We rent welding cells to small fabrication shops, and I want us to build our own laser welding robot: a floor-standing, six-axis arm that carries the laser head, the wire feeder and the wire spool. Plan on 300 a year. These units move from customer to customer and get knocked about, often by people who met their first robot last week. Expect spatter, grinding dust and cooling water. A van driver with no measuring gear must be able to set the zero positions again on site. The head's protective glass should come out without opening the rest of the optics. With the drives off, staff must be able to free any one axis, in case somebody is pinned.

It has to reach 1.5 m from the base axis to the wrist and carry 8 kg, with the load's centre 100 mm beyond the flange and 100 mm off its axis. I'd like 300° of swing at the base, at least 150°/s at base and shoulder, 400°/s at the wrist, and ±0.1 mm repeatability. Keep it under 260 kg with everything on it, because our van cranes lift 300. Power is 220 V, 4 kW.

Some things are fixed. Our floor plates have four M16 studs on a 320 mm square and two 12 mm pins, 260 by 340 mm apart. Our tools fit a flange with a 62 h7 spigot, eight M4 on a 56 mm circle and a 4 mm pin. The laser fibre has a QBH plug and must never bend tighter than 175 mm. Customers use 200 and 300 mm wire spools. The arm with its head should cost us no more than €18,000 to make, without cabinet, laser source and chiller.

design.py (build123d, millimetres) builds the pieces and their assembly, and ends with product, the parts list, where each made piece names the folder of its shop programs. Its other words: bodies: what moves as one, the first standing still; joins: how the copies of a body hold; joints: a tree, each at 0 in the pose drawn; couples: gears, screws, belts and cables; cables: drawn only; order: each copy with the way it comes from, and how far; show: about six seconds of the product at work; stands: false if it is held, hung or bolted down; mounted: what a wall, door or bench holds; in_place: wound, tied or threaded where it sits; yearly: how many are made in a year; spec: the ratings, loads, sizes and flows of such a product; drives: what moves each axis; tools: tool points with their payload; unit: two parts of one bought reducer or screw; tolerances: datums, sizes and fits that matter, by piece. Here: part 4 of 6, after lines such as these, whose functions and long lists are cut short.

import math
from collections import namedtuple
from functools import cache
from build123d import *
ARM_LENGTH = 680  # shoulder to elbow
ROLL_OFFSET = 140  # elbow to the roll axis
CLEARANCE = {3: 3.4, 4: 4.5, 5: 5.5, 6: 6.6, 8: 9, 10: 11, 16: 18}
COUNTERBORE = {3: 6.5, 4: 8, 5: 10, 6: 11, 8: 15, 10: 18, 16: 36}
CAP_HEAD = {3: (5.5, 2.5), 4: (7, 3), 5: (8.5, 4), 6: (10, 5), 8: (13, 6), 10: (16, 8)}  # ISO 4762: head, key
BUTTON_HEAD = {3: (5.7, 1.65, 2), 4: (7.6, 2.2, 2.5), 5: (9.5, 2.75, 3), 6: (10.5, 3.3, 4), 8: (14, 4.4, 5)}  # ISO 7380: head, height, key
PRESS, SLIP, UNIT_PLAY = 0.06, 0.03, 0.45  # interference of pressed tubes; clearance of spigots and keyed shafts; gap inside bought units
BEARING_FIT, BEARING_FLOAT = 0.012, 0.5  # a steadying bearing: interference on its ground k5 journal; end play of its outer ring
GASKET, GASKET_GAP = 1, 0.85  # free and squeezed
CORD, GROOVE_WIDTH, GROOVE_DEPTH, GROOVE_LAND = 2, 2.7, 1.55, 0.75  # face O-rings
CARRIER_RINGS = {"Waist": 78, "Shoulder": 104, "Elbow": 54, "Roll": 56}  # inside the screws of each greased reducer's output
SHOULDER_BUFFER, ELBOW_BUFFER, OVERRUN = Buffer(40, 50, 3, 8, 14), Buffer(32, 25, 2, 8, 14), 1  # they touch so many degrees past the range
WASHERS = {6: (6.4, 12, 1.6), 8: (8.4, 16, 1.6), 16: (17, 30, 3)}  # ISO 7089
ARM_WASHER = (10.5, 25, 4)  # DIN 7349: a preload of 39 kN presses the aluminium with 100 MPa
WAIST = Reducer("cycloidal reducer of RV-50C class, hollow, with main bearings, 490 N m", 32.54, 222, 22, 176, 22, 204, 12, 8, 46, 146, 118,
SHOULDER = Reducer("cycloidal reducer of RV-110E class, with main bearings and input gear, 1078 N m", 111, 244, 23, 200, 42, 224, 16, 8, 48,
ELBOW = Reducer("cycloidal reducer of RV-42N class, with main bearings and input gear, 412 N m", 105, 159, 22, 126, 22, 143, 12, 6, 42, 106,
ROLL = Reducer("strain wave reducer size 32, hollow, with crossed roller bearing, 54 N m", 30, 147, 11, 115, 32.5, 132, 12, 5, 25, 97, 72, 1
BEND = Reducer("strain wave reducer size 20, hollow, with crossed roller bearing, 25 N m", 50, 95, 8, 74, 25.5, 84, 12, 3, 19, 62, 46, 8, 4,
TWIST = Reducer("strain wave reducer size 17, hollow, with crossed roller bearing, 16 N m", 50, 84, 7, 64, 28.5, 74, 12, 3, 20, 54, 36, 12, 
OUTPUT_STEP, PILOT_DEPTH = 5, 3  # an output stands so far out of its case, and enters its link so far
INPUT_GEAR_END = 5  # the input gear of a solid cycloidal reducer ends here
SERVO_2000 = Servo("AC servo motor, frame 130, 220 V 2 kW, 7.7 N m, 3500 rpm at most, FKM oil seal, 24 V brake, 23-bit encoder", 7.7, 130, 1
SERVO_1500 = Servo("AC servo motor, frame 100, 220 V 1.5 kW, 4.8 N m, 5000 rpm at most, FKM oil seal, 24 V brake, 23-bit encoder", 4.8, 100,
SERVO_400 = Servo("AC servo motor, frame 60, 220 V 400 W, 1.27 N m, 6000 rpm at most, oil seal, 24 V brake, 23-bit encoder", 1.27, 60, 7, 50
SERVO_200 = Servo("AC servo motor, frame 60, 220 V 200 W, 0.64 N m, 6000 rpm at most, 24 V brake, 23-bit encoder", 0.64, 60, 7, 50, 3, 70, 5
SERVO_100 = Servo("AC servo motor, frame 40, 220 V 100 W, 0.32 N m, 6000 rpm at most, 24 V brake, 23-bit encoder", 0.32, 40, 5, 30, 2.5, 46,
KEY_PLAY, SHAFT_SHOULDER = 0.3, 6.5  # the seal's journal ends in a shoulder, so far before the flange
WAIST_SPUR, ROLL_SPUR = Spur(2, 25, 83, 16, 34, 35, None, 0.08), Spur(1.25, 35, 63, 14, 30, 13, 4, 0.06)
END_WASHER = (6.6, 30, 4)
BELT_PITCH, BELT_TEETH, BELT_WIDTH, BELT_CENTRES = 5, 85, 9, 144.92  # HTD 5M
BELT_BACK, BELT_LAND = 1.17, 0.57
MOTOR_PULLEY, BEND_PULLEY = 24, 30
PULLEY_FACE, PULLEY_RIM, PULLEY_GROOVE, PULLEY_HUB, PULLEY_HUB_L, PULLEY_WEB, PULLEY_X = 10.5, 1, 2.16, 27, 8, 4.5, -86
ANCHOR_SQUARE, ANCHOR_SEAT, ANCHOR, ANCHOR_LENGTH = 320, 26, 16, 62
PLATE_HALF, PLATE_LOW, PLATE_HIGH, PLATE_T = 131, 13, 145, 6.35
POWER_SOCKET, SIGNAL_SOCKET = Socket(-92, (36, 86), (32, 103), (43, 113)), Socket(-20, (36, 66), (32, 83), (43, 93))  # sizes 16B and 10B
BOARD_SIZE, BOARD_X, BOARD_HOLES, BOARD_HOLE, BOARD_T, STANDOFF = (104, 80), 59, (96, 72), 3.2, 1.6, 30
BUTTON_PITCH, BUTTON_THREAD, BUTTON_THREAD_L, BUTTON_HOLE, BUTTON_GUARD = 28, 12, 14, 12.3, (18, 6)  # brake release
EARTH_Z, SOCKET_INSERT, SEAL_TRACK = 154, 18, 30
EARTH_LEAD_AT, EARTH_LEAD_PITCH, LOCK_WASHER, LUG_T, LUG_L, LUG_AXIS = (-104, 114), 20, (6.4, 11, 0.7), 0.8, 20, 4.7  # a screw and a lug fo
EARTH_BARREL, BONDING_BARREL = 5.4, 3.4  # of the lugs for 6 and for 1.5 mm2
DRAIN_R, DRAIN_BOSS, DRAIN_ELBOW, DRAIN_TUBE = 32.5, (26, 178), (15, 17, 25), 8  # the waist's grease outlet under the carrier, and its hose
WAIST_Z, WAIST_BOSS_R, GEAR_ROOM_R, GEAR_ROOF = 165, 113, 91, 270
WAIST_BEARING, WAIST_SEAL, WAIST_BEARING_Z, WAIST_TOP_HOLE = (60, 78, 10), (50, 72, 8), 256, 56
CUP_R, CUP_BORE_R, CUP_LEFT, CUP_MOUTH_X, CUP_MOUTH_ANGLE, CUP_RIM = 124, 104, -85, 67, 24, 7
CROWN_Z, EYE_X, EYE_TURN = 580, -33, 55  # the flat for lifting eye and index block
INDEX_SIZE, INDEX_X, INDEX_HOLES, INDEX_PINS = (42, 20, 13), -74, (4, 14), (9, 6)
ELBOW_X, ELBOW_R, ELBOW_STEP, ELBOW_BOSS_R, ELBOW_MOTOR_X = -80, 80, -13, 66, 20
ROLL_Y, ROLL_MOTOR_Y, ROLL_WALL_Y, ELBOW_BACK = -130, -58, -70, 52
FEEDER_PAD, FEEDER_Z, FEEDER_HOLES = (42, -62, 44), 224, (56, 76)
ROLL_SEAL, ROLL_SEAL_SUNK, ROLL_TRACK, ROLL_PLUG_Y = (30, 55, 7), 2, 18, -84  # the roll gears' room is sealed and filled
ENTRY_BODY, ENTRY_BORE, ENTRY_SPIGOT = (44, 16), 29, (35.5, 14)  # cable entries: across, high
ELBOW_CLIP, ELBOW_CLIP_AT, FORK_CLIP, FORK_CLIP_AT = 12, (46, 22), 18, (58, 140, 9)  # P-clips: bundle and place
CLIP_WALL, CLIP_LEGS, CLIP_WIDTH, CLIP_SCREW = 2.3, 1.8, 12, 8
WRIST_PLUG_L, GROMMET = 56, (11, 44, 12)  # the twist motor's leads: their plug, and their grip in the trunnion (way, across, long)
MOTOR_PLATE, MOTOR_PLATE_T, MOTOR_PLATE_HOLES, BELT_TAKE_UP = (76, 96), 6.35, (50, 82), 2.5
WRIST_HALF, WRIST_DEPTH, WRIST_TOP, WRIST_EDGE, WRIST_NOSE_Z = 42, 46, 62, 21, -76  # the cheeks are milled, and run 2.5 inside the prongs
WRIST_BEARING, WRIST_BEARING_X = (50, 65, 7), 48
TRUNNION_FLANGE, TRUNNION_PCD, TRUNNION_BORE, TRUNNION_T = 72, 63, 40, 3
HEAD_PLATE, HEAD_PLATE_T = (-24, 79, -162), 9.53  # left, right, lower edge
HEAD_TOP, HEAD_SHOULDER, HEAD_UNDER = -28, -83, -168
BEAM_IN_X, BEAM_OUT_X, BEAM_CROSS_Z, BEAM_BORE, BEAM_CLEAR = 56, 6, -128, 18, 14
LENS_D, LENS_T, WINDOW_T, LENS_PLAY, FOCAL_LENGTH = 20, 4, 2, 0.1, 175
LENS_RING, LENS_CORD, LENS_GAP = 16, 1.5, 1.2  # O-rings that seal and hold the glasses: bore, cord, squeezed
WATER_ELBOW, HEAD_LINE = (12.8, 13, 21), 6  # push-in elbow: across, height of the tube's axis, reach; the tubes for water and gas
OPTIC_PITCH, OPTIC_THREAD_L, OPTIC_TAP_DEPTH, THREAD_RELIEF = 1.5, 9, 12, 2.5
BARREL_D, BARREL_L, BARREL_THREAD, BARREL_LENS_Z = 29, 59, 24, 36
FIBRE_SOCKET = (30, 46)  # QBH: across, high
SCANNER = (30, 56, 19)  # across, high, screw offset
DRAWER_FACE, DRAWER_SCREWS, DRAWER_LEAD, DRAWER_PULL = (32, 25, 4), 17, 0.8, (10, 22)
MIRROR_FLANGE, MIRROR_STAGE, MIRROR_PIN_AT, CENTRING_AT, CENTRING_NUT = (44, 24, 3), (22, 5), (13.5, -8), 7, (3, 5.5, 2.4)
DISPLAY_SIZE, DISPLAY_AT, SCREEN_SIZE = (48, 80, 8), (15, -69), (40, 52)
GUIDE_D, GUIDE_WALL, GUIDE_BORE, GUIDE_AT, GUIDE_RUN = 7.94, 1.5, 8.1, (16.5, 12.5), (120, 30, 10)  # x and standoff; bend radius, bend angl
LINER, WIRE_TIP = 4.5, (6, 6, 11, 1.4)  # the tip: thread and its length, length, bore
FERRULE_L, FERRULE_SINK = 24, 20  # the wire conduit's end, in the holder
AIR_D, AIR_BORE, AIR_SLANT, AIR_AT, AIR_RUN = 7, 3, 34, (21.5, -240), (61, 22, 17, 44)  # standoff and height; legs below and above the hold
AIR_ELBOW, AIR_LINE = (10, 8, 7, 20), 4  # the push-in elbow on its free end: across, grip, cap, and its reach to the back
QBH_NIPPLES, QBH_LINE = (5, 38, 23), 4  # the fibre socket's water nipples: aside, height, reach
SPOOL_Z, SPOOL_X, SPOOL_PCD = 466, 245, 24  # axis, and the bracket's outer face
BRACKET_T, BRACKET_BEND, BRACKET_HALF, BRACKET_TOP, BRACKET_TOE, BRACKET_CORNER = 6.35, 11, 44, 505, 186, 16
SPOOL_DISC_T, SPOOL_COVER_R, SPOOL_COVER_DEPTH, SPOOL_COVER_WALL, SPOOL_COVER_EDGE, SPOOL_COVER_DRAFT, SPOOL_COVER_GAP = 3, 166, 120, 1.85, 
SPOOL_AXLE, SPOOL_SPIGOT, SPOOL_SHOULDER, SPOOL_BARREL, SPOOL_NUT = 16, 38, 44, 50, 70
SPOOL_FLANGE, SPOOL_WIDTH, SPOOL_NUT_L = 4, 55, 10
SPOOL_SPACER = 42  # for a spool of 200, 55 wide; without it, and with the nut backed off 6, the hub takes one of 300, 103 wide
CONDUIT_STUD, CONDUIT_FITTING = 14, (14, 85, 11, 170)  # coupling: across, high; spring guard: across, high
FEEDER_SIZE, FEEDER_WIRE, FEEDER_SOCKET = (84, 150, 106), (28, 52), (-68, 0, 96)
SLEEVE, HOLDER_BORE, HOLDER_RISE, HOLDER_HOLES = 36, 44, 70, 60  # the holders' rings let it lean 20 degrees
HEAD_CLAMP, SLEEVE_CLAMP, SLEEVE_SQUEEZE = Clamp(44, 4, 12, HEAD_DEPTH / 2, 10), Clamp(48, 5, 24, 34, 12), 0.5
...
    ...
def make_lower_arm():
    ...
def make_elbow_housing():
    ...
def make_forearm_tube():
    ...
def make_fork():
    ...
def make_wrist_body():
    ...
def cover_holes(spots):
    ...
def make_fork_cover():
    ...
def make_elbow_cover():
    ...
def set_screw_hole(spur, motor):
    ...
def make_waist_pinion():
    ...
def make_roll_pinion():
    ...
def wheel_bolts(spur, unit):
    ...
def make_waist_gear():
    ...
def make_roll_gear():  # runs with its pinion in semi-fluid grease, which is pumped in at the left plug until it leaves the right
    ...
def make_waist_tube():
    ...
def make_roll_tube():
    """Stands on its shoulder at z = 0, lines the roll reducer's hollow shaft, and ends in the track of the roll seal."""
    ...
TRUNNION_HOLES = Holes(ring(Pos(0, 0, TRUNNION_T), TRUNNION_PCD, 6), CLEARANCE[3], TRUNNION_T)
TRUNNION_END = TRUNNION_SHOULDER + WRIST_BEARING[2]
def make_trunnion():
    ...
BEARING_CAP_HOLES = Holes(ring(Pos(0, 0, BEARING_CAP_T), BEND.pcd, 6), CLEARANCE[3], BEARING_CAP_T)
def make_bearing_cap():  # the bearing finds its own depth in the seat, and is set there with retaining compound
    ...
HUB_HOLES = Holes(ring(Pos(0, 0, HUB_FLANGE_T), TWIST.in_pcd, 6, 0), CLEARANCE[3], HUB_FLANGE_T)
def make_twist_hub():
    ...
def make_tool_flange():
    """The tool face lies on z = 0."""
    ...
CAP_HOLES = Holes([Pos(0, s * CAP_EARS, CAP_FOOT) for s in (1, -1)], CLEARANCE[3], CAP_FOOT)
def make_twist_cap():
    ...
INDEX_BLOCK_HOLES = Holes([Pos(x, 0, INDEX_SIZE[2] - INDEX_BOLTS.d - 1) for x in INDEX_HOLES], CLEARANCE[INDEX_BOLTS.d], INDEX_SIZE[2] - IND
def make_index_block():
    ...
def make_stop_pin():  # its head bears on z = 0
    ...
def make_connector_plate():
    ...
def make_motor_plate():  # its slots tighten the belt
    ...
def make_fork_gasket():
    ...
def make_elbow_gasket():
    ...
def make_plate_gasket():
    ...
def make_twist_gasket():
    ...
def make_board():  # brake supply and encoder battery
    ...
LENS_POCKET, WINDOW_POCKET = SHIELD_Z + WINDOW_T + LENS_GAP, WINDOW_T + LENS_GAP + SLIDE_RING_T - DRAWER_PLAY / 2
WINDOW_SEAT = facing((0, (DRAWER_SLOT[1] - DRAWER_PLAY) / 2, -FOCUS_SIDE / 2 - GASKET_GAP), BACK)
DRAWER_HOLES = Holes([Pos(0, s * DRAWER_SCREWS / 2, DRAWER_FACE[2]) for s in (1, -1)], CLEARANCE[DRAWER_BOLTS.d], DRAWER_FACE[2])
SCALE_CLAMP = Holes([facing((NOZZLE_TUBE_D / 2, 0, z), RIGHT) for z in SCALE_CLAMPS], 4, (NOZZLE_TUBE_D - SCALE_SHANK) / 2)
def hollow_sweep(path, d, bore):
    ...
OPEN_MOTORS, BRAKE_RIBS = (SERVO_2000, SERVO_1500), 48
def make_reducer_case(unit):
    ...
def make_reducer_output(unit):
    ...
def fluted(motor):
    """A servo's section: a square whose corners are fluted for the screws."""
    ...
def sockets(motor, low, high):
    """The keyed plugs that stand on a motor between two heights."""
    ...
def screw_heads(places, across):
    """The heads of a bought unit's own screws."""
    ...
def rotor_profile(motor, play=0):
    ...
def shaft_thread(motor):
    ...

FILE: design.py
@cache
def make_servo_brake(motor):
    frame, step = motor.frame, motor.stator + 0.3 * (motor.brake - motor.stator)
    with BuildPart() as brake:
        extrude(at_z(motor.stator, fluted(motor)), step - motor.stator, dir=UP)
        turned([(0, motor.stator), (0.46 * frame, motor.stator), (0.46 * frame, motor.brake, 1.5), (0, motor.brake)])
        if motor in OPEN_MOTORS:
            screw_heads(corners(Pos(0, 0, step), 0.89 * frame, 0.55 * frame), frame / 16)
            screw_heads(ring(Pos(0, 0, motor.brake), (0.92 * frame + motor.cap) / 2, 4), frame / 20)
            with Locations(*ring(Pos(0, 0, motor.brake - 4), 0.92 * frame, BRAKE_RIBS)):
                Box(2, 3, 0.4 * (motor.brake - motor.stator), align=(Align.CENTER, Align.CENTER, Align.MAX), mode=Mode.SUBTRACT)
        sockets(motor, motor.stator, motor.brake)
        turned(rotor_profile(motor, UNIT_PLAY), mode=Mode.SUBTRACT)
    return brake.part


@cache
def make_servo_encoder(motor):
    with BuildPart() as encoder:
        turned([(0, motor.brake), (motor.cap / 2, motor.brake), (motor.cap / 2 - 1, motor.length, motor.cap / 16), (0, motor.length)])
        if motor in OPEN_MOTORS:  # the cap's screws lie in flutes
            seats = ring(Pos(0, 0, (motor.brake + motor.length) / 2), motor.cap - 10, 4)
            cleared(seats, 11, motor.length)
            screw_heads(seats, 6)
        sockets(motor, motor.brake, motor.length)
        turned(rotor_profile(motor, UNIT_PLAY), mode=Mode.SUBTRACT)
    return encoder.part


@cache
def make_servo_rotor(motor):
    with BuildPart() as rotor:
        turned(rotor_profile(motor))
        extrude(at_z(3 - motor.shaft_l, oblong(0, motor.key_top, -motor.key / 2, motor.key / 2)), motor.shaft_l - motor.pilot_h - 6, dir=UP)
        drilled(shaft_thread(motor))
    return rotor.part


def pitch_radius(teeth):
    return teeth * BELT_PITCH / (2 * math.pi)


def make_belt():
    """The belt's back, down to the land between its teeth; the teeth are left off."""
    with BuildPart() as belt:
        for out, mode in ((BELT_BACK, Mode.ADD), (-BELT_LAND, Mode.SUBTRACT)):
            big, small = pitch_radius(BEND_PULLEY) + out, pitch_radius(MOTOR_PULLEY) + out
            lean = math.asin((big - small) / BELT_CENTRES)
            near, far = (big * math.sin(lean), big * math.cos(lean)), (BELT_CENTRES + small * math.sin(lean), small * math.cos(lean))
            with BuildSketch(Plane.XY.offset((PULLEY_FACE - BELT_WIDTH) / 2 + PULLEY_RIM)):
                with BuildLine():
                    Line(near, far)
                    ThreePointArc(far, (BELT_CENTRES + small, 0), (far[0], -far[1]))
                    Line((far[0], -far[1]), (near[0], -near[1]))
                    ThreePointArc((near[0], -near[1]), (-big, 0), near)
                make_face()
            extrude(amount=BELT_WIDTH, dir=UP, mode=mode)
    return belt.part


def toothed_rim(teeth, flanged):
    tip, edge = pitch_radius(teeth) - BELT_LAND, PULLEY_RIM * flanged
    with BuildSketch(Plane.XY.offset(edge)) as rim:
        Circle(tip)
        with PolarLocations(tip, teeth):
            add(outline([(0.3, 1.63), (-PULLEY_GROOVE, 1.52, 1.45), (-PULLEY_GROOVE, -1.52, 1.45), (0.3, -1.63)]), mode=Mode.SUBTRACT)
    extrude(rim.sketch, PULLEY_FACE + 2 * (PULLEY_RIM - edge), dir=UP)
    if flanged:
        rod([GROUND, Pos(0, 0, PULLEY_RIM + PULLEY_FACE)], 2 * tip + 5, 0, PULLEY_RIM)


PULLEY_SET_SCREW = Holes([facing((PULLEY_HUB / 2, 0, -PULLEY_HUB_L / 2), RIGHT)], 4, PULLEY_HUB / 2 - SERVO_200.shaft / 2 + 2)
PULLEY_SINK = PULLEY_X - BEND_SEAT.position.X - BEND.in_z  # the reducer's input end reaches so far into its pulley
PULLEY_BOLTS = Holes(ring(Pos(0, 0, PULLEY_SINK + PULLEY_WEB), BEND.in_pcd, 6, 0), CLEARANCE[3], PULLEY_WEB)


def make_motor_pulley():
    with BuildPart() as pulley:
        toothed_rim(MOTOR_PULLEY, True)
        rod([GROUND], PULLEY_HUB, -PULLEY_HUB_L, 0)
        rod([GROUND], SERVO_200.shaft, -PULLEY_HUB_L, 20, Mode.SUBTRACT)
        keyway(SERVO_200, -PULLEY_HUB_L, 20)
        drilled(PULLEY_SET_SCREW)
    return pulley.part


def make_bend_pulley():  # has no flanges, so the slack belt slides onto it
    with BuildPart() as pulley:
        toothed_rim(BEND_PULLEY, False)
        bored(facing((0, 0, 0), DOWN), BEND.in_d, PULLEY_SINK)
        rod([GROUND], BEND.in_d + 1, PULLEY_SINK + PULLEY_WEB, 20, Mode.SUBTRACT)
        drilled(PULLEY_BOLTS)
    return pulley.part


def make_bearing_ring(size, outer):
    bore, across, width = size
    pitch, ball = (bore + across) / 4, (across - bore) / 4
    with BuildPart() as race:
        turned(oblong(*((pitch + 0.3 * ball, across / 2) if outer else (bore / 2, pitch - 0.3 * ball)), 0, width, 0.3))
        with Locations((0, 0, width / 2)):
            Torus(pitch, 0.52 * ball, mode=Mode.SUBTRACT)
        if outer:  # the balls and their cage, as one ring
            with Locations((0, 0, width / 2)):
                Torus(pitch + 0.03 * ball, 0.52 * ball)
    return race.part


def make_lip_seal(size):
    shaft, across, width = size
    r, room = shaft / 2, (across - shaft) / 2
    case = [(0.93, 0), (1, 0.1), (1, 0.9), (0.93, 1), (0.76, 1), (0.72, 0.95), (0.72, 0.28)]
    lip = [(0.3, 0.28), (0.25, 0.42), (0.3, 0.56), (0.36, 0.8), (0.3, 0.95), (0.23, 0.95), (0, 0.72), (0.2, 0.28), (0.22, 0)]
    with BuildPart() as seal:
        turned([(r + u * room, v * width) for u, v in case] + [(r + u * width, v * width) for u, v in lip])
    return seal.part


def o_ring_bore(pilot):
    return pilot + 2


@cache
def make_cord_ring(bore, cord):
    with BuildPart() as seal:
        Torus((bore + cord) / 2, cord / 2)
    return seal.part


def make_o_ring(pilot):
    return make_cord_ring(o_ring_bore(pilot), CORD)


def key_socket(top, across, depth):
    with BuildSketch(Plane.XY.offset(top)) as socket:
        RegularPolygon(across / 2, 6, major_radius=False)
    extrude(socket.sketch, depth, dir=DOWN, mode=Mode.SUBTRACT)


@cache
def make_screw(standard, d, length):
    """ISO 4762 cap screws, ISO 7380 button screws and ISO 4026 set screws."""
    shank = [(0, -length), (0.4 * d, -length), (d / 2, 0.1 * d - length), (d / 2, 0)]
    with BuildPart() as screw:
        if standard == "ISO4762":
            head, key = CAP_HEAD[d]
            turned([*shank, (head / 2, 0), (head / 2, 0.9 * d), (head / 2 - 0.1 * d, d), (0, d)])
            key_socket(d, key, 0.55 * d)
        elif standard == "ISO7380":
            head, high, key = BUTTON_HEAD[d]
            turned([*shank, (head / 2, 0), (head / 2, 0.15 * high), (0.36 * head, 0.7 * high), (0.2 * head, high), (0, high)])
            key_socket(high, key, 0.6 * high)
        else:
            turned([*shank, (0, 0)])
            key_socket(0, d / 2, 0.4 * min(d, length))
    return screw.part


@cache
def make_ring(bore, across, high):
    """Washers, pins and studs; lenses and windows."""
    with BuildPart() as part:
        turned(oblong(bore / 2, across / 2, 0, high))
    return part.part


def hexagon(across, low, high):
    with BuildSketch(Plane.XY.offset(low)) as section:
        RegularPolygon(across / 2, 6, major_radius=False)
    extrude(section.sketch, high - low, dir=UP)


def make_anchor_stud():  # its length in the concrete is left off
    with BuildPart() as stud:
        rod([GROUND], ANCHOR, -ANCHOR_LENGTH, 0)
        chamfer(stud.edges().sort_by(Axis.Z)[0], 0.6)
    return stud.part


@cache
def make_nut(d, across, high):
    with BuildPart() as nut:
        hexagon(across, 0, high)
        turned([(d / 2, 0), (across / 2, 0), (0.6 * across, 0.06 * across), (0.6 * across, high - 0.06 * across), (across / 2, high), (d / 2, high)], mode=Mode.INTERSECT)
    return nut.part


def make_eye_bolt():  # DIN 580 M12
    with BuildPart() as eye:
        turned([(0, -20.5), (5, -20.5), (6, -19.5), (6, 0), (15, 0), (15, 4.5), (3.4, 10), (0, 10)])
        with Locations(Location((0, 0, 26), (90, 0, 0))):
            Torus(21, 6)
    return eye.part


def make_earth_lug(barrel):
    """A ring terminal whose barrel points along its y."""
    bore, across, _ = LOCK_WASHER
    with BuildPart() as lug:
        extrude(at_z(0, oblong(-across / 2, across / 2, -across / 2, across / 2 + 2, across / 2 - 1)), LUG_T, dir=UP)
        extrude(at_y(across / 2 + 1, oblong(-barrel / 2, barrel / 2, 0, LUG_AXIS, 1)), 1.5, dir=BACK)
        rod([facing((0, 0, LUG_AXIS), BACK)], barrel, across / 2 + 1.5, LUG_L)
        rod([GROUND], bore, 0, LUG_T, Mode.SUBTRACT)
    return lug.part


def make_standoff():
    with BuildPart() as standoff:
        hexagon(5.5, 0, STANDOFF)
        rod([GROUND], 3, -6, 0)
        rod([GROUND], 3, STANDOFF - 6, STANDOFF, Mode.SUBTRACT)
    return standoff.part


def make_socket(socket):  # bulkhead housing with its insert
    (wide, long), (cut_wide, cut_long) = socket.flange, socket.cut
    with BuildPart() as housing:
        extrude(at_z(0, oblong(-wide / 2, wide / 2, -long / 2, long / 2, 3)), 4, dir=UP)
        extrude(at_z(4, oblong(-wide / 2, wide / 2, 10 - long / 2, long / 2 - 10, 5)), 24, dir=UP)
        extrude(at_z(16, oblong(4 - wide / 2, wide / 2 - 4, 14 - long / 2, long / 2 - 14, 3)), 12, dir=UP, mode=Mode.SUBTRACT)
        extrude(at_z(-SOCKET_INSERT, oblong(1 - cut_wide / 2, cut_wide / 2 - 1, 1 - cut_long / 2, cut_long / 2 - 1, 2)), SOCKET_INSERT + 22, dir=UP)
        rod([facing((0, side * (long / 2 - 24), 11), RIGHT) for side in (1, -1)], 6, -wide / 2 - 3, wide / 2 + 3)  # latch pins
        rod(corners(GROUND, *socket.holes), CLEARANCE[4], 0, 4, Mode.SUBTRACT)
    return housing.part


@cache
def make_button():  # its guard ring stands higher than its plunger
    r, end, (guard, high) = BUTTON_THREAD / 2, -BUTTON_THREAD_L, BUTTON_GUARD
    with BuildPart() as button:
        turned([(0, end - 4), (r - 1, end - 4), (r - 1, end), (r, end), (r, 0), (guard / 2, 0), (guard / 2, high, 0.5), (guard / 2 - 1.5, high), (guard / 2 - 1.5, 1.5), (r - 1.5, 1.5), (r - 1.5, 3.5, 0.8), (0, 3.5)])
        rod([Pos(x, 0) for x in (-2.5, 2.5)], 1.5, end - 9, end - 4)
    return button.part


def make_buffer(size):  # bonded between a foot plate and a strike plate of steel, which spreads the lug's blow; all as one
    across, high, plate, d, long = size
    r = across / 2
    with BuildPart() as buffer:
        turned([(0, -long), (0.4 * d, -long), (d / 2, 0.1 * d - long), (d / 2, 0), (r, 0), (r, plate), (r - 0.5, plate + 0.5), (r, plate + 1),
                (r, high - plate - 1), (r - 0.5, high - plate - 0.5), (r, high - plate), (r, high, 1), (0, high)])
    return buffer.part


def make_wrist_plug():  # both halves as one
    r, half = FORK_CLIP / 2, WRIST_PLUG_L / 2
    with BuildPart() as plug:
        turned([(0, -half), (r - 2, -half), (r - 2, 8 - half), (r, 10 - half), (r, 10), (r + 1, 10), (r + 1, half - 8), (r - 2, half - 6), (r - 2, half), (0, half)])
    return plug.part

def make_grommet():  # split; it grips the leads, and turns with the trunnion
    bore, flange, long = GROMMET
    with BuildPart() as grommet:
        turned([(bore / 2, -long), (TRUNNION_BORE / 2 - 1, -long), (TRUNNION_BORE / 2 + 0.2, 2 - long), (TRUNNION_BORE / 2 + 0.2, 0), (flange / 2, 0), (flange / 2, 2), (bore / 2, 2, 1.5)])
    return grommet.part


def make_cable_entry():
    """A split frame that lines a hole; its rubber insert, which grips and seals each cable, is left off."""
    (across, high), (spigot, long) = ENTRY_BODY, ENTRY_SPIGOT
    with BuildPart() as entry:
        extrude(at_z(0, oblong(-HOLDER_HOLES / 2 - 7, HOLDER_HOLES / 2 + 7, -9, 9, 7)), 6, dir=UP)
        turned([(0, -long), (spigot / 2 - 1, -long), (spigot / 2, 1 - long), (spigot / 2, 0), (across / 2, 0), (across / 2, high, 4), (0, high)])
        rod([GROUND], ENTRY_BORE, -long, high, Mode.SUBTRACT)
        rod(foot_holes(GROUND).places, CLEARANCE[5], 0, 6, Mode.SUBTRACT)
    return entry.part


def make_p_clip(bundle):
    """Band and rubber lining as one; the cables run along y."""
    loop = facing((0, 0, bundle / 2 + CLIP_WALL), BACK)
    with BuildPart() as clip:
        extrude(at_z(0, oblong(-1, bundle / 2 + CLIP_SCREW + 6, -CLIP_WIDTH / 2, CLIP_WIDTH / 2, 2)), CLIP_LEGS, dir=UP)
        rod([loop], bundle + 2 * CLIP_WALL - 0.1, -CLIP_WIDTH / 2 - 1.2, CLIP_WIDTH / 2 + 1.2)
        rod([loop], bundle, -CLIP_WIDTH, CLIP_WIDTH, Mode.SUBTRACT)
        rod(clip_hole(GROUND, bundle).places, 5.3, 0, CLIP_LEGS, Mode.SUBTRACT)
    return clip.part


@cache
def make_hose_holder():
    with BuildPart() as holder:
        extrude(at_z(0, oblong(-HOLDER_HOLES / 2 - 7, HOLDER_HOLES / 2 + 7, -9, 9, 4)), 6, dir=UP)
        extrude(at_y(-8, [(-14, 5), (14, 5), (10, HOLDER_RISE - 10), (-10, HOLDER_RISE - 10)]), 16, dir=BACK)
        rod([facing((0, 0, HOLDER_RISE), BACK)], HOLDER_BORE + 7, -8, 8)
        rod([facing((0, 0, HOLDER_RISE), BACK)], HOLDER_BORE, -8, 8, Mode.SUBTRACT)
        rod(foot_holes(GROUND).places, CLEARANCE[5], 0, 6, Mode.SUBTRACT)
    return holder.part


@cache
def make_sleeve_clamp(clamp, cap):
    """Saddle or cap. They close on each other; the ribs that enter the sleeve's corrugations are left off, and the rubber lining round the harness is one with them."""
    middle, low, high = facing((0, 0, clamp.rise), BACK), clamp.rise * cap, clamp.rise + clamp.ear * cap
    with BuildPart() as half:
        if cap:
            rod([middle], clamp.grips + 8, -clamp.long / 2, clamp.long / 2)
            split(bisect_by=Plane.XY.offset(low))
        extrude(at_z(low, clamp_outline(clamp)), high - low, dir=UP)
        rod([middle], clamp.grips - SLEEVE_SQUEEZE, -clamp.long, clamp.long, Mode.SUBTRACT)
        screw_ways = clamp_holes(Pos(0, 0, high), clamp).places
        cleared(screw_ways, COUNTERBORE[clamp.bolt], SLEEVE)
        drilled(Holes(screw_ways, CLEARANCE[clamp.bolt], high))
    return half.part


FEEDER_TOP_THREADS = foot_holes(Pos(0, 0, FEEDER_SIZE[2]), 8)


def make_feeder():  # four-roll wire drive
    wide, long, high = FEEDER_SIZE
    wire_x, wire_z = FEEDER_WIRE
    with BuildPart() as feeder:
        extrude(at_z(0, oblong(-wide / 2, wide / 2, -long / 2, long / 2, 6)), 6, dir=UP)
        extrude(at_x(-18, oblong(-long / 2, long / 2, 3, high - 8, 12)), 36, dir=RIGHT)
        extrude(at_z(high - 10, oblong(-38, 38, -14, 14, 4)), 10, dir=UP)
        rod([facing((0, 0, wire_z), LEFT)], 56, 0, 88)  # motor
        rod([Pos(*FEEDER_SOCKET)], 14, -20, 0)  # its keyed plug
        rod([facing((0, y, wire_z + z), RIGHT) for y in (-16, 16) for z in (-15.5, 15.5)], 30, 0, wire_x + 6)  # rolls
        for side in (1, -1):  # inlet and outlet
            extrude(at_x(0, oblong(*sorted((side * 50, side * long / 2)), wire_z - 11, wire_z + 11, 3)), wire_x + 10, dir=RIGHT)
        rod(corners(GROUND, *FEEDER_HOLES), CLEARANCE[6], 0, 6, Mode.SUBTRACT)
        drilled(FEEDER_TOP_THREADS)
    return feeder.part


AXLE_END = SPOOL_COVER_DEPTH - SPOOL_COVER_WALL
AXLE_THREADS = [Holes(ring(facing((0, 0, -SPOOL_DISC_T), DOWN), SPOOL_PCD, 3, -90), 6, 10), Holes([Pos(0, 0, AXLE_END)], 6, 12)]


def make_spool_axle():
    spigot, shoulder, axle_r = SPOOL_SPIGOT / 2, SPOOL_SHOULDER / 2, SPOOL_AXLE / 2
    with BuildPart() as axle:
        turned([(0, -SPOOL_DISC_T), (spigot, -SPOOL_DISC_T), (spigot, SPOOL_COVER_GAP), (shoulder, SPOOL_COVER_GAP), (shoulder, 12), (axle_r, 12), (axle_r, AXLE_END - 14), (14, AXLE_END - 14), (14, AXLE_END), (0, AXLE_END)])
        for holes in AXLE_THREADS:
            drilled(holes)
    return axle.part


def make_spool_hub():  # with its spacer and nut
    bore, barrel, nut = SPOOL_AXLE / 2 + 0.05, SPOOL_BARREL / 2, SPOOL_NUT / 2
    seat = SPOOL_FLANGE + SPOOL_SPACER
    nut_from, nut_to = seat + SPOOL_WIDTH, seat + SPOOL_WIDTH + SPOOL_NUT_L
    with BuildPart() as hub:
        turned([(bore, 12), (SPOOL_SHOULDER / 2 + 0.3, 12), (SPOOL_SHOULDER / 2 + 0.3, 1), (33, 1), (33, SPOOL_FLANGE), (30, SPOOL_FLANGE), (30, seat, 2), (barrel - 2, seat), (barrel - 2, nut_from),
                (nut, nut_from, 1.5), (nut, nut_to, 1.5), (15, nut_to), (15, AXLE_END - 14.2), (bore, AXLE_END - 14.2)])
        rod(ring(GROUND, SPOOL_NUT + 8, 8), 16, nut_from, nut_to, Mode.SUBTRACT)
        for turn in range(0, 360, 60):
            extrude(Rot(0, 0, turn) * at_z(seat - 2, oblong(20, barrel, -2, 2)), SPOOL_WIDTH, dir=UP)
    return hub.part


def make_conduit_fitting():  # its mouth is flared, for the wire sweeps as the spool empties
    coupling, high, guard, top = CONDUIT_FITTING
    with BuildPart() as fitting:
        turned([(1.5, -14, 20), (4.5, -22), (5, -22), (5, -CONDUIT_STUD - 1), (6, -CONDUIT_STUD), (6, 0), (coupling / 2, 0), (coupling / 2, 38), (coupling / 2 - 1, 39), (coupling / 2 - 1, 43), (coupling / 2, 44), (coupling / 2, high - 3),
                (guard / 2, high), *[(guard / 2 + 0.8 * (k % 2), high + 3 * k) for k in range(1, (top - high) // 3)], (guard / 2, top), (1.5, top)])
        hexagon(17, 0, 8)
        rod([GROUND], 3, 0, 8, Mode.SUBTRACT)
    return fitting.part


QBH_MOUTHS = [facing((side * QBH_NIPPLES[0], QBH_NIPPLES[2], QBH_NIPPLES[1]), BACK) for side in (1, -1)]


def make_fibre_socket():  # QBH; its nose presses an O-ring onto the collimating lens
    across, high = FIBRE_SOCKET
    nose = BARREL_LENS_Z + LENS_T + LENS_GAP - BARREL_L
    with BuildPart() as socket:
        turned([(7, nose), (LENS_D / 2 - 0.5, nose), (LENS_D / 2 - 0.5, -OPTIC_THREAD_L), (BARREL_THREAD / 2, -OPTIC_THREAD_L), (BARREL_THREAD / 2, 0), (across / 2, 0), (across / 2, 24), (across / 2 - 1, 25),
                (across / 2, 26), (across / 2, high - 8), (across / 2 - 3, high), (0, high), (0, 0), (7, 0)])
        rod(QBH_MOUTHS, QBH_LINE + 3, -12, 0)
        rod([facing((0, -across / 2, 31), FRONT)], 3.5, -1.5, 0, Mode.SUBTRACT)  # the bayonet's lock screw
    return socket.part


def make_scanner():
    across, high, screws = SCANNER
    mirror = BEAM_CROSS_Z - HEAD_TOP
    with BuildPart() as scanner:
        rod([GROUND], BEAM_BORE - 4, mirror - 8, 0)
        split(bisect_by=Plane((0, 0, mirror), z_dir=(-1, 0, 1)))
        rod([GROUND], BEAM_BORE - 0.1, -60, 0)
        extrude(at_z(0, oblong(-across / 2, across / 2, -screws - 4.5, screws + 4.5, 4)), 4, dir=UP)
        extrude(at_z(4, square(across / 2, 6)), high - 4, dir=UP)
        rod([Pos(0, s * screws) for s in (1, -1)], CLEARANCE[3], 0, 4, Mode.SUBTRACT)
    return scanner.part


def make_fold_mirror():  # its sprung tilt stage lies inside, and is left off
    reach, (long, wide, thick), (stage, high) = BEAM_IN_X - HEAD_RIGHT, MIRROR_FLANGE, MIRROR_STAGE
    with BuildPart() as mirror:
        rod([GROUND], BEAM_BORE - 0.1, reach - 10, 0)
        split(bisect_by=Plane((0, 0, reach), z_dir=(0, -1, 1)))
        extrude(at_z(0, oblong(-long / 2, long / 2, -wide / 2, wide / 2, 5)), thick, dir=UP)
        rod([GROUND], stage, thick, thick + high)
        rod([MIRROR_SEAT.inverse() * place for place in MIRROR_BOLTS.places], CLEARANCE[3], 0, thick, Mode.SUBTRACT)
        rod([Pos(*MIRROR_PIN_AT)], MIRROR_DOWEL.d + SLIP, 0, thick, Mode.SUBTRACT)
        drilled(CENTRING_THREADS)
    return mirror.part


def make_display():
    wide, high, deep = DISPLAY_SIZE
    with BuildPart() as display:
        extrude(at_z(0, oblong(-wide / 2, wide / 2, -high / 2, high / 2, 3)), deep, dir=UP)
        add(make_screen(), mode=Mode.SUBTRACT)
        holes = Holes([DISPLAY_SEAT.inverse() * place * Pos(0, 0, deep - 3.5) for place in DISPLAY_BOLTS.places], CLEARANCE[3], deep)
        cleared(holes.places, COUNTERBORE[3])
        drilled(holes)
    return display.part


def make_screen():
    with BuildPart() as screen:
        with Locations((0, 2, DISPLAY_SIZE[2] - 2)):
            Box(*SCREEN_SIZE, 2, align=STANDING)
    return screen.part


def make_push_in_fitting(thread, tube):
    long, body, top = 0.8 * thread, tube / 2 + 2.9, tube + 13
    with BuildPart() as fitting:
        turned([(0, -long), (thread / 2, -long), (thread / 2, 0), (body, 0), (body, top - 2.5), (tube / 2 + 1.5, top - 2.5), (tube / 2 + 1.5, top), (0, top)])
        hexagon(tube + 6, 0, 4)
        turned([(0, -long), (thread / 4, -long), (thread / 4, 2), (tube / 2, 2), (tube / 2, top), (0, top)], mode=Mode.SUBTRACT)
    return fitting.part


def make_push_in_elbow(thread, tube, size):  # the tube goes in from +x
    (across, high, reach), long = size, 0.8 * thread
    mouth = facing((0, 0, high), RIGHT)
    with BuildPart() as elbow:
        turned([(0, -long), (thread / 2, -long), (thread / 2, 4), (across / 2 - 0.2, 4), (across / 2 - 0.2, high), (0, high)])
        hexagon(thread + 3, 0, 4)
        turned([(0, -across / 2), (across / 2, -across / 2, 4), (across / 2, reach - 2.5), (tube / 2 + 1.5, reach - 2.5), (tube / 2 + 1.5, reach), (0, reach)], mouth)
        rod([GROUND], thread / 2, -long, high, Mode.SUBTRACT)
        turned([(0, -0.4 * thread), (0.28 * thread, -0.4 * thread), (0.28 * thread, 4), (tube / 2, 4), (tube / 2, reach), (0, reach)], mouth, Mode.SUBTRACT)
    return elbow.part


def make_drawer_pull():
    across, long = DRAWER_PULL
    with BuildPart() as pull:
        turned([(0, -5), (1.5, -5), (1.5, 0), (3, 0), (3, long - 8, 2), (across / 2, long - 6, 1), (across / 2, long, 2), (0, long)])
    return pull.part


def make_wire_tip():  # its cone takes the wire from the liner
    thread, thread_l, long, bore = WIRE_TIP
    with BuildPart() as tip:
        turned([(LINER / 2 - 0.3, -thread_l), (thread / 2, -thread_l), (thread / 2, 0), (3.2, 0), (3.2, 4), (1.4, long), (bore / 2, long), (bore / 2, -1)])
        hexagon(6.5, 0, 4)
        turned([(0, -thread_l), (LINER / 2 - 0.3, -thread_l), (bore / 2, -1), (bore / 2, long), (0, long)], mode=Mode.SUBTRACT)
    return tip.part


AIR_MOUTH = facing((0, AIR_ELBOW[3], -AIR_ELBOW[2] / 2), BACK)


def make_air_elbow():  # the air knife's tube ends on z = 0
    across, grip, cap, reach = AIR_ELBOW
    with BuildPart() as elbow:
        turned([(0, -cap), (across / 2, -cap, 2), (across / 2, grip, 0.5), (0, grip)])
        rod([AIR_MOUTH], cap - 0.2, -reach, 0)
        turned([(0, 1.5 - cap), (AIR_BORE / 2 + 0.2, 1.5 - cap), (AIR_BORE / 2 + 0.2, 0), (AIR_D / 2, 0), (AIR_D / 2, grip), (0, grip)], mode=Mode.SUBTRACT)
        turned([(0, -reach), (AIR_BORE / 2, -reach), (AIR_BORE / 2, -12), (AIR_LINE / 2, -12), (AIR_LINE / 2, 0), (0, 0)], AIR_MOUTH, Mode.SUBTRACT)
    return elbow.part


def air_path():
    below, above, radius, drop = AIR_RUN
    with BuildLine(Plane.XZ, mode=Mode.PRIVATE) as path:
        leg = Line((0, -below), (0, above))
        arch = JernArc(leg @ 1, leg % 1, radius, 186 - AIR_SLANT)
        Line(arch @ 1, arch @ 1 + (arch % 1) * drop)
    return path.wire()


AIR_END = facing(air_path() @ 1, tuple(air_path() % 1), BACK)


def make_air_knife():
    """A flat nozzle on a bendable tube, which is bent by hand to blow spatter off the nozzle."""
    with BuildPart() as knife:
        hollow_sweep(air_path(), AIR_D, AIR_BORE)
        end = Plane(AIR_END)
        for wall, mode in ((0, Mode.ADD), (1.5, Mode.SUBTRACT)):
            loft([end.offset(z) * outline(oblong(wall - t, t - wall, wall - w, w - wall, 0.8 * (t - wall))) for z, w, t in ((0, 4, 4), (14, 12, 5), (36, 12, 4), (48, 7, 2.2))], ruled=True, mode=mode)
    return knife.part


# ================================================================ where the pieces sit
WAIST_AT, SHOULDER_AT, ELBOW_AT = WAIST_SEAT, SHOULDER_SEAT, ELBOW_FRAME * ELBOW_SEAT
ROLL_AT, BEND_AT, TWIST_AT = ELBOW_FRAME * ROLL_SEAT, FORK_FRAME * BEND_SEAT, WRIST_FRAME * TWIST_SEAT
MOTORS = {"Waist": (SERVO_2000, WAIST_MOTOR_SEAT), "Shoulder": (SERVO_2000, SHOULDER_MOTOR_SEAT), "Elbow": (SERVO_1500, ELBOW_FRAME * ELBOW_MOTOR_SEAT),
          "Roll": (SERVO_400, ELBOW_FRAME * ROLL_MOTOR_SEAT), "Bend": (SERVO_200, FORK_FRAME * BEND_MOTOR_SEAT), "Twist": (SERVO_100, WRIST_FRAME * TWIST_MOTOR_SEAT)}
REDUCERS = {"Waist": (WAIST, WAIST_AT), "Shoulder": (SHOULDER, SHOULDER_AT), "Elbow": (ELBOW, ELBOW_AT), "Roll": (ROLL, ROLL_AT), "Bend": (BEND, BEND_AT), "Twist": (TWIST, TWIST_AT)}
OUTPUT_AT = {axis: seat for axis, (_, seat) in REDUCERS.items()} | {"Shoulder": ARM_FRAME * facing((CUP_LEFT, 0, 0), LEFT), "Elbow": ARM_FRAME * facing((ELBOW_X, 0, ARM_LENGTH), LEFT), "Bend": WRIST_FRAME * BEND_SEAT}
MOTOR_AT = {axis: seat for axis, (_, seat) in MOTORS.items()}
WAIST_GEAR_AT = facing((0, 0, WAIST_Z - WAIST.in_z - PILOT_DEPTH), UP, BACK)
WAIST_PINION_AT = WAIST_MOTOR_SEAT * Pos(0, 0, -SHAFT_SHOULDER - WAIST_SPUR.hub_l - WAIST_SPUR.face)
END_WASHER_AT = WAIST_PINION_AT * facing((0, 0, 0), DOWN)
ROLL_GEAR_Y = ROLL_Y - ROLL.in_z - PILOT_DEPTH
ROLL_GEAR_AT = ELBOW_FRAME * facing((0, ROLL_GEAR_Y, ROLL_OFFSET), BACK)
ROLL_PINION_AT = MOTOR_AT["Roll"] * Pos(0, 0, ROLL_GEAR_Y - ROLL_MOTOR_Y)
BEND_PULLEY_AT = FORK_FRAME * facing((PULLEY_X, 0, 0), LEFT)
MOTOR_PULLEY_AT = FORK_FRAME * facing((PULLEY_X, BELT_CENTRES, 0), LEFT, UP)
TWIST_HUB_AT = WRIST_FRAME * facing((0, 0, WRIST_NOSE_Z - TWIST.in_z), UP, BACK)
TWIST_CAP_AT = WRIST_FRAME * WRIST_CROWN * Pos(0, 0, GASKET_GAP)
WRIST_BEARING_AT = FORK_FRAME * facing((WRIST_BEARING_X, 0, 0), RIGHT)
TRUNNION_AT, BEARING_CAP_AT = WRIST_FRAME * WRIST_SEATS[1], FORK_FRAME * FORK_SEATS[1]
COVERS_AT = [FORK_FRAME * side * Pos(0, 0, GASKET_GAP) for side in FORK_SIDES]
ELBOW_COVER_AT = ELBOW_FRAME * ELBOW_FACE * Pos(0, 0, GASKET_GAP)
FEEDER_AT = ELBOW_FRAME * FEEDER_SEAT
HOLDERS_AT = [FORK_FRAME * FORK_HOLDER_SEAT, FEEDER_AT * Pos(0, 0, FEEDER_SIZE[2])]
HEAD_CLAMP_AT, SLEEVE_CLAMPS_AT = TOOL_FRAME * HEAD_CLAMP_SEAT, [ARM_FRAME * ARM_HOLDER_SEAT, TURRET_SLEEVE_SEAT]
CLAMPS_AT, ENTRIES_AT = [CLAMP_SEAT, TURRET_CLAMP_SEAT], [ARM_FRAME * seat for seat in ARM_ENTRY_SEATS] + [ELBOW_COVER_AT * COVER_ENTRY_SEAT]
ELBOW_CLIP_PLACE, FORK_CLIP_PLACE = ELBOW_COVER_AT * COVER_CLIP_SEAT, FORK_FRAME * FORK_CLIP_SEAT
WRIST_PLUG_SEAT = FORK_CLIP_SEAT * facing((0, 0, FORK_CLIP / 2 + CLIP_WALL), BACK)
DRAIN_FITTING_AT = DRAIN_OUTLET.places[0] * facing((0, 0, -DRAIN_OUTLET.depth), DOWN)
CARRIER_RING_AT = {axis: floor * Pos(0, 0, -GROOVE_DEPTH / 2) for axis, floor in zip(CARRIER_RINGS, [BASE_FLOOR, *(ARM_FRAME * floor for floor in ARM_FLOORS), FORK_FRAME * TUBE_FLOOR_FACE])}
EARTH_POINTS = [*EARTH_LEAD_BOLTS.places, ARM_FRAME * ARM_EARTH_BOLT.places[0]]
EARTH_LUGS_AT = lifted(EARTH_POINTS, LOCK_WASHER[2])
BOARD_AT_PLACE = PLATE_SEAT * BOARD_SPOT * Pos(0, 0, STANDOFF)
BARREL_AT, FOCUS_AT, NOZZLE_AT = TOOL_FRAME * BARREL_SEAT, TOOL_FRAME * FOCUS_SEAT, TOOL_FRAME * NOZZLE_SEAT
GUIDE_AT_PLACE = TOOL_FRAME * GUIDE_HOLE.places[0] * Pos(0, 0, -FERRULE_SINK) * Rot(0, 0, math.degrees(math.atan2(TO_THE_BEAM.Y, TO_THE_BEAM.X)))
DRAWER_AT = TOOL_FRAME * DRAWER_SEAT * Pos(0, 0, GASKET_GAP)
WINDOW_AT = DRAWER_AT * WINDOW_SEAT * Pos(0, 0, -WINDOW_POCKET)
LENS_RINGS_AT = [BARREL_AT * Pos(0, 0, BARREL_LENS_Z + LENS_T + LENS_GAP / 2), FOCUS_AT * Pos(0, 0, LENS_POCKET - LENS_GAP / 2), WINDOW_AT * Pos(0, 0, WINDOW_T + LENS_GAP / 2)]
CENTRING_PLACES = [TOOL_FRAME * MIRROR_SEAT * place for place in CENTRING_THREADS.places]
AIR_ELBOW_SEAT, FIBRE_SOCKET_SEAT = AIR_SEAT * Pos(0, 0, -AIR_RUN[0]), BARREL_SEAT * Pos(0, 0, BARREL_L)
WATER_MOUTHS = [port * Pos(WATER_ELBOW[2], 0, WATER_ELBOW[1]) for port in WATER_PORTS.places]
GROOVE, UNDER_COVER = Pos(0, 0, GROOVE_DEPTH / 2), Pos(0, 0, -(GASKET + GASKET_GAP) / 2)


def within(frame, places, lift=0):
    return [frame * place for place in lifted(places, lift)]


def on_key(frame, holes, motor, length):
    """The place of a set screw whose tip bears on a motor's key."""
    return within(frame, holes.places, motor.key_top + length - holes.places[0].position.X)


CAP, BUTTON, SET = "ISO4762", "ISO7380", "ISO4026"
# name: standard, thread, length, body, places of the heads
# Cap screws are class 12.9. All but the earth, drawer, centring, scale and guide screws are set with medium thread locker, which also seals through threads; it is not listed as a join
SCREWS = {
    "Carrier screw": (CAP, 10, 35, "base", CARRIER_BOLTS.places),
    "Stop screw": (SET, 8, 10, "base", lifted(STOP_CLAMP.places, 10 - STOP_CLAMP.depth)),
    "Earth screw": (CAP, 8, 12, "base", lifted(EARTH_BOLT.places, WASHERS[8][2])),
    "Earth lead screw": (CAP, 6, 10, "base", lifted(EARTH_LUGS_AT[:-1], LUG_T)),
    "Arm earth screw": (CAP, 6, 10, "lower arm", lifted(EARTH_LUGS_AT[-1:], LUG_T)),
    "Harness clamp screw": (CAP, 5, 55, "base", lifted(CLAMP_BOLTS.places, HARNESS_CLAMP.rise + HARNESS_CLAMP.ear)),
    "Turret clamp screw": (CAP, 5, 55, "turret", lifted(TURRET_CLAMP_BOLTS.places, HARNESS_CLAMP.rise + HARNESS_CLAMP.ear)),
    "Arm entry screw": (CAP, 5, 14, "lower arm", within(ARM_FRAME, ARM_ENTRY_BOLTS[0].places + ARM_ENTRY_BOLTS[1].places, 6)),
    "Cover entry screw": (CAP, 5, 14, "elbow", within(ELBOW_COVER_AT, COVER_ENTRY_BOLTS.places, 6)),
    "Elbow clip screw": (CAP, 5, 10, "elbow", within(ELBOW_COVER_AT, COVER_CLIP_BOLT.places, CLIP_LEGS)),
    "Fork clip screw": (CAP, 5, 10, "forearm", within(FORK_FRAME, FORK_CLIP_BOLT.places, CLIP_LEGS)),
    "Plate screw": (BUTTON, 5, 16, "base", lifted(PLATE_BOLTS.places, GASKET_GAP + PLATE_T)),
    "Socket screw": (CAP, 4, 10, "base", within(PLATE_SEAT, SOCKET_THREADS.places, 4)),
    "Board screw": (CAP, 3, 6, "base", within(PLATE_SEAT, STANDOFF_THREADS.places, STANDOFF + BOARD_T)),
    "Waist case screw": (CAP, 8, 35, "turret", lifted(WAIST_BOLTS.places, WAIST.flange)),
    "Waist gear screw": (CAP, 5, 20, "waist gear", within(WAIST_GEAR_AT, wheel_bolts(WAIST_SPUR, WAIST).places)),
    "Waist pinion screw": (CAP, 6, 16, "waist rotor", lifted([END_WASHER_AT], END_WASHER[2])),
    "Waist motor screw": (CAP, 8, 25, "turret", lifted(WAIST_MOTOR_BOLTS.places, SERVO_2000.flange)),
    "Shoulder case screw": (CAP, 8, 35, "turret", lifted(SHOULDER_BOLTS.places, SHOULDER.flange)),
    "Shoulder motor screw": (CAP, 8, 25, "turret", lifted(SHOULDER_MOTOR_BOLTS.places, SERVO_2000.flange)),
    "Shoulder gear screw": (CAP, 6, 45, "shoulder rotor", [SHOULDER_AT * Pos(0, 0, INPUT_GEAR_END)]),
    "Index screw": (CAP, 4, 14, "turret", within(CROWN * Pos(INDEX_X, 0), INDEX_BLOCK_HOLES.places)),
    "Arm foot screw": (CAP, 10, 45, "lower arm", within(ARM_FRAME, ARM_FOOT_BOLTS.places, ARM_WASHER[2])),
    "Arm head screw": (CAP, 10, 45, "lower arm", within(ARM_FRAME, ARM_HEAD_BOLTS.places, ARM_WASHER[2])),
    "Elbow case screw": (CAP, 6, 35, "elbow", within(ELBOW_FRAME, ELBOW_BOLTS.places, ELBOW.flange)),

    "Elbow motor screw": (CAP, 8, 25, "elbow", within(ELBOW_FRAME, ELBOW_MOTOR_BOLTS.places, SERVO_1500.flange)),
    "Elbow gear screw": (CAP, 5, 60, "elbow rotor", [ELBOW_AT * Pos(0, 0, INPUT_GEAR_END)]),
    "Roll case screw": (CAP, 5, 20, "elbow", within(ELBOW_FRAME, ROLL_BOLTS.places, ROLL.flange)),
    "Roll gear screw": (CAP, 4, 16, "roll gear", within(ROLL_GEAR_AT, wheel_bolts(ROLL_SPUR, ROLL).places)),
    "Roll pinion screw": (SET, 4, 6, "roll rotor", on_key(ROLL_PINION_AT, set_screw_hole(ROLL_SPUR, SERVO_400), SERVO_400, 6)),
    "Roll motor screw": (CAP, 5, 16, "elbow", within(ELBOW_FRAME, ROLL_MOTOR_BOLTS.places, SERVO_400.flange)),
    "Elbow cover screw": (CAP, 4, 16, "elbow", within(ELBOW_COVER_AT, cover_holes(ELBOW_COVER_HOLES).places)),
    "Feeder screw": (CAP, 6, 14, "elbow", within(ELBOW_FRAME, FEEDER_BOLTS.places, 6)),
    "Tube screw": (CAP, 5, 20, "forearm", within(FORK_FRAME, TUBE_BOLTS.places)),
    "Fork screw": (CAP, 8, 40, "forearm", within(FORK_FRAME, TUBE_FLANGE_BOLTS.places, WASHERS[8][2])),
    "Bend case screw": (CAP, 3, 14, "forearm", within(FORK_FRAME, BEND_BOLTS.places, BEND.flange)),
    "Bend pulley screw": (CAP, 3, 10, "bend pulley", within(BEND_PULLEY_AT, PULLEY_BOLTS.places)),
    "Motor pulley screw": (SET, 4, 4, "bend rotor", on_key(MOTOR_PULLEY_AT, PULLEY_SET_SCREW, SERVO_200, 4)),
    "Bend motor screw": (CAP, 5, 12, "forearm", motor_ring(MOTOR_AT["Bend"] * Pos(0, 0, SERVO_200.flange), SERVO_200)),
    "Motor plate screw": (CAP, 4, 14, "forearm", within(FORK_FRAME, MOTOR_PLATE_BOLTS.places, MOTOR_PLATE_T)),
    "Bearing cap screw": (CAP, 3, 12, "forearm", within(BEARING_CAP_AT, BEARING_CAP_HOLES.places)),
    "Left cover screw": (CAP, 4, 16, "forearm", within(COVERS_AT[0], cover_holes(COVER_HOLES).places)),
    "Right cover screw": (CAP, 4, 16, "forearm", within(COVERS_AT[1], cover_holes(COVER_HOLES).places)),
    "Wrist screw": (CAP, 4, 14, "wrist", within(WRIST_FRAME, WRIST_BOLTS.places)),
    "Trunnion screw": (CAP, 3, 8, "wrist", within(TRUNNION_AT, TRUNNION_HOLES.places)),
    "Twist case screw": (CAP, 3, 14, "wrist", within(WRIST_FRAME, TWIST_BOLTS.places, TWIST.flange)),
    "Twist hub screw": (CAP, 3, 8, "twist rotor", within(TWIST_HUB_AT, HUB_HOLES.places)),
    "Twist motor screw": (CAP, 4, 10, "wrist", within(WRIST_FRAME, TWIST_MOTOR_BOLTS.places, SERVO_100.flange)),
    "Twist cap screw": (CAP, 3, 10, "wrist", within(TWIST_CAP_AT, CAP_HOLES.places)),
    "Flange screw": (CAP, 3, 12, "tool", within(TOOL_FRAME, FLANGE_BOLTS.places)),
    "Adapter screw": (CAP, 4, 18, "tool", within(TOOL_FRAME, ADAPTER_BOLTS.places)),
    "Head plate screw": (CAP, 6, 20, "tool", within(TOOL_FRAME, ADAPTER_THREADS.places, HEAD_PLATE_T)),
    "Head screw": (CAP, 5, 20, "tool", within(TOOL_FRAME, HEAD_THREADS.places, HEAD_PLATE_T)),
    "Scanner screw": (CAP, 3, 10, "tool", within(TOOL_FRAME, SCANNER_BOLTS.places, 4)),
    "Mirror screw": (BUTTON, 3, 8, "tool", within(TOOL_FRAME, MIRROR_BOLTS.places, MIRROR_FLANGE[2])),
    "Centring screw": (SET, 3, 10, "tool", lifted(CENTRING_PLACES, 5)),
    "Scale screw": (SET, 4, 5, "tool", within(NOZZLE_AT, SCALE_CLAMP.places, 5 - SCALE_CLAMP.depth - SLIP / 2)),
    "Display screw": (CAP, 3, 10, "tool", within(TOOL_FRAME, DISPLAY_BOLTS.places, DISPLAY_SIZE[2] - 3.5)),
    "Focus screw": (CAP, 4, 55, "tool", within(TOOL_FRAME, FOCUS_BOLTS.places)),
    "Drawer screw": (CAP, 3, 10, "tool", within(DRAWER_AT, DRAWER_HOLES.places)),
    "Guide holder screw": (CAP, 4, 35, "tool", within(TOOL_FRAME, HOLDER_BOLTS.places)),
    "Guide screw": (SET, 4, 8, "tool", within(TOOL_FRAME, GUIDE_CLAMP.places, 8 + GUIDE_D / 2 - GUIDE_CLAMP.depth)),
    "Ferrule screw": (SET, 4, 12, "tool", within(TOOL_FRAME, FERRULE_CLAMP.places, 12 + GUIDE_D / 2 - FERRULE_CLAMP.depth)),
    "Air knife screw": (SET, 4, 5, "tool", within(TOOL_FRAME, AIR_CLAMP.places, 5 + AIR_D / 2 - AIR_CLAMP.depth)),
    "Bracket screw": (CAP, 8, 18, "turret", lifted(BRACKET_BOLTS.places, BRACKET_T)),
    "Spool screw": (CAP, 6, 20, "turret", flipped(lifted(SPOOL_HOLES, -2 * BRACKET_T))),
    "Spool cover screw": (BUTTON, 6, 12, "turret", [HUB_SEAT * Pos(0, 0, SPOOL_COVER_DEPTH + WASHERS[6][2])]),
    **{f"{name} holder screw": (CAP, 5, 12, body, lifted(foot_holes(seat).places, 6)) for name, body, seat in zip(("Fork", "Feeder"), ("forearm", "elbow"), HOLDERS_AT)},
    "Head clamp screw": (CAP, 4, 45, "tool", within(TOOL_FRAME, HEAD_CLAMP_BOLTS.places, HEAD_CLAMP.rise + HEAD_CLAMP.ear)),
    "Arm holder screw": (CAP, 5, 55, "lower arm", within(ARM_FRAME, ARM_HOLDER_BOLTS.places, SLEEVE_CLAMP.rise + SLEEVE_CLAMP.ear)),
    "Turret holder screw": (CAP, 5, 55, "turret", lifted(TURRET_SLEEVE_BOLTS.places, SLEEVE_CLAMP.rise + SLEEVE_CLAMP.ear)),
}
PLUGS = lifted(TURRET_PLUGS.places + within(ELBOW_FRAME, ELBOW_PLUGS.places) + within(ARM_FRAME, ARM_PLUGS.places) + within(ELBOW_FRAME, ROLL_PLUGS.places) + DRAIN_OUTLET.places, -1)


def screws(name):
    *size, _, places = SCREWS[name]
    return [place * make_screw(*size) for place in places]


if __name__ == "__main__":
    assembly = Compound(children=[
        GROUND * make_base(),  # Base-1
        *[place * make_anchor_stud() for place in lifted(ANCHORS.places, ANCHOR_LENGTH - ANCHOR_SEAT)],  # Anchor stud
        *[place * make_ring(*WASHERS[ANCHOR]) for place in ANCHORS.places],  # Anchor washer
        *[place * make_nut(ANCHOR, 24, 14.8) for place in lifted(ANCHORS.places, WASHERS[ANCHOR][2])],  # Anchor nut
        GROUND * make_waist_tube(),  # Waist tube-1
        STOP_SEAT * make_stop_pin(),  # Stop pin-1
        DRAIN_PORT.places[0] * make_push_in_elbow(DRAIN_PORT.d, DRAIN_TUBE, DRAIN_ELBOW),  # Drain elbow-1
        DRAIN_FITTING_AT * make_push_in_fitting(DRAIN_OUTLET.d, DRAIN_TUBE),  # Drain fitting-1
        EARTH_BOLT.places[0] * make_ring(*WASHERS[8]),  # Earth washer-1
        *[place * make_ring(*LOCK_WASHER) for place in EARTH_POINTS],  # Earth lock washer
        EARTH_LUGS_AT[0] * make_earth_lug(EARTH_BARREL),  # Earth lug-1
        *[place * make_earth_lug(BONDING_BARREL) for place in EARTH_LUGS_AT[1:]],  # Bonding lug
        *[place * make_sleeve_clamp(HARNESS_CLAMP, False) for place in CLAMPS_AT],  # Harness clamp
        *[place * make_sleeve_clamp(HARNESS_CLAMP, True) for place in CLAMPS_AT],  # Harness clamp cap
        PLATE_SEAT * UNDER_COVER * make_plate_gasket(),  # Plate gasket-1
        PLATE_SEAT * make_connector_plate(),  # Connector plate-1
        PLATE_SEAT * SOCKETS[POWER_SOCKET] * make_socket(POWER_SOCKET),  # Power socket-1
        PLATE_SEAT * SOCKETS[SIGNAL_SOCKET] * make_socket(SIGNAL_SOCKET),  # Signal socket-1
        *[place * make_button() for place in within(PLATE_SEAT, BUTTON_SPOTS)],  # Brake button
        *[place * make_nut(BUTTON_THREAD, 18, 6) for place in within(PLATE_SEAT, BUTTON_SPOTS, -PLATE_T - 6)],  # Button nut
        *[place * make_standoff() for place in within(PLATE_SEAT, STANDOFF_THREADS.places)],  # Board spacer
        BOARD_AT_PLACE * make_board(),  # Board-1
        GROUND * make_turret(),  # Turret-1
        facing((0, 0, WAIST_BEARING_Z + WAIST_BEARING[2] + BEARING_FLOAT + WAIST_SEAL[2]), DOWN) * make_lip_seal(WAIST_SEAL),  # Waist seal-1
        Pos(0, 0, WAIST_BEARING_Z) * make_bearing_ring(WAIST_BEARING, True),  # Waist bearing outer ring-1
        Pos(0, 0, WAIST_BEARING_Z) * make_bearing_ring(WAIST_BEARING, False),  # Waist bearing inner ring-1
        WAIST_GEAR_AT * make_waist_gear(),  # Waist gear-1
        WAIST_PINION_AT * make_waist_pinion(),  # Waist pinion-1
        END_WASHER_AT * make_ring(*END_WASHER),  # Waist pinion washer-1
        EYE_BOLT.places[0] * Rot(0, 0, EYE_TURN) * make_eye_bolt(),  # Lifting eye-1
        CROWN * Pos(INDEX_X, 0) * make_index_block(),  # Index block-1
        *[place * make_ring(0, INDEX_DOWELS.d, 12) for place in lifted(INDEX_DOWELS.places, -6)],  # Index dowel
        *[place * make_buffer(SHOULDER_BUFFER) for place in SHOULDER_BUFFERS.places],  # Shoulder buffer
        *[place * make_screw(SET, 10, 8) for place in PLUGS],  # Grease plug
        ARM_FRAME * make_lower_arm(),  # Lower arm-1
        *[place * make_ring(*ARM_WASHER) for place in within(ARM_FRAME, ARM_FOOT_BOLTS.places + ARM_HEAD_BOLTS.places)],  # Arm washer
        ELBOW_FRAME * make_elbow_housing(),  # Elbow housing-1
        *[place * make_buffer(ELBOW_BUFFER) for place in within(ELBOW_FRAME, ELBOW_BUFFERS.places)],  # Elbow buffer
        ELBOW_FRAME * ROLL_TUBE_SEAT * make_roll_tube(),  # Roll tube-1
        ROLL_GEAR_AT * make_roll_gear(),  # Roll gear-1
        ROLL_PINION_AT * make_roll_pinion(),  # Roll pinion-1
        ELBOW_COVER_AT * UNDER_COVER * make_elbow_gasket(),  # Elbow gasket-1
        ELBOW_COVER_AT * make_elbow_cover(),  # Elbow cover-1
        *[place * make_cable_entry() for place in ENTRIES_AT],  # Cable entry
        ELBOW_CLIP_PLACE * make_p_clip(ELBOW_CLIP),  # Elbow clip-1
        FORK_FRAME * make_forearm_tube(),  # Forearm tube-1
        FORK_FRAME * TUBE_FLOOR_FACE * Pos(0, 0, -ROLL_SEAL[2] - ROLL_SEAL_SUNK) * make_lip_seal(ROLL_SEAL),  # Roll seal-1
        *[place * make_ring(*WASHERS[8]) for place in within(FORK_FRAME, TUBE_FLANGE_BOLTS.places)],  # Fork washer
        FORK_FRAME * FORK_DOWEL.places[0] * Pos(0, 0, -8) * make_ring(0, FORK_DOWEL.d, 16),  # Fork dowel-1
        FORK_FRAME * make_fork(),  # Fork-1
        FORK_CLIP_PLACE * make_p_clip(FORK_CLIP),  # Fork clip-1
        FORK_FRAME * WRIST_PLUG_SEAT * make_wrist_plug(),  # Wrist plug-1
        *[place * UNDER_COVER * make_fork_gasket() for place in COVERS_AT],  # Fork gasket
        *[place * make_fork_cover() for place in COVERS_AT],  # Fork cover
        FORK_FRAME * MOTOR_PLATE_SEAT * make_motor_plate(),  # Motor plate-1
        MOTOR_PULLEY_AT * make_motor_pulley(),  # Motor pulley-1
        BEND_PULLEY_AT * make_bend_pulley(),  # Bend pulley-1
        BEND_PULLEY_AT * make_belt(),  # Belt-1
        WRIST_FRAME * make_wrist_body(),  # Wrist body-1
        TRUNNION_AT * make_trunnion(),  # Trunnion-1
        TRUNNION_AT * Pos(0, 0, TRUNNION_END) * make_grommet(),  # Trunnion grommet-1
        WRIST_BEARING_AT * make_bearing_ring(WRIST_BEARING, True),  # Wrist bearing outer ring-1
        WRIST_BEARING_AT * make_bearing_ring(WRIST_BEARING, False),  # Wrist bearing inner ring-1
        BEARING_CAP_AT * make_bearing_cap(),  # Bearing cap-1
        TWIST_HUB_AT * make_twist_hub(),  # Twist hub-1
        TWIST_CAP_AT * UNDER_COVER * make_twist_gasket(),  # Twist gasket-1
        TWIST_CAP_AT * make_twist_cap(),  # Twist cap-1
        TOOL_FRAME * make_tool_flange(),  # Tool flange-1
        # reducers
        WAIST_AT * make_reducer_case(WAIST),  # Waist reducer case-1
        OUTPUT_AT["Waist"] * make_reducer_output(WAIST),  # Waist reducer output-1
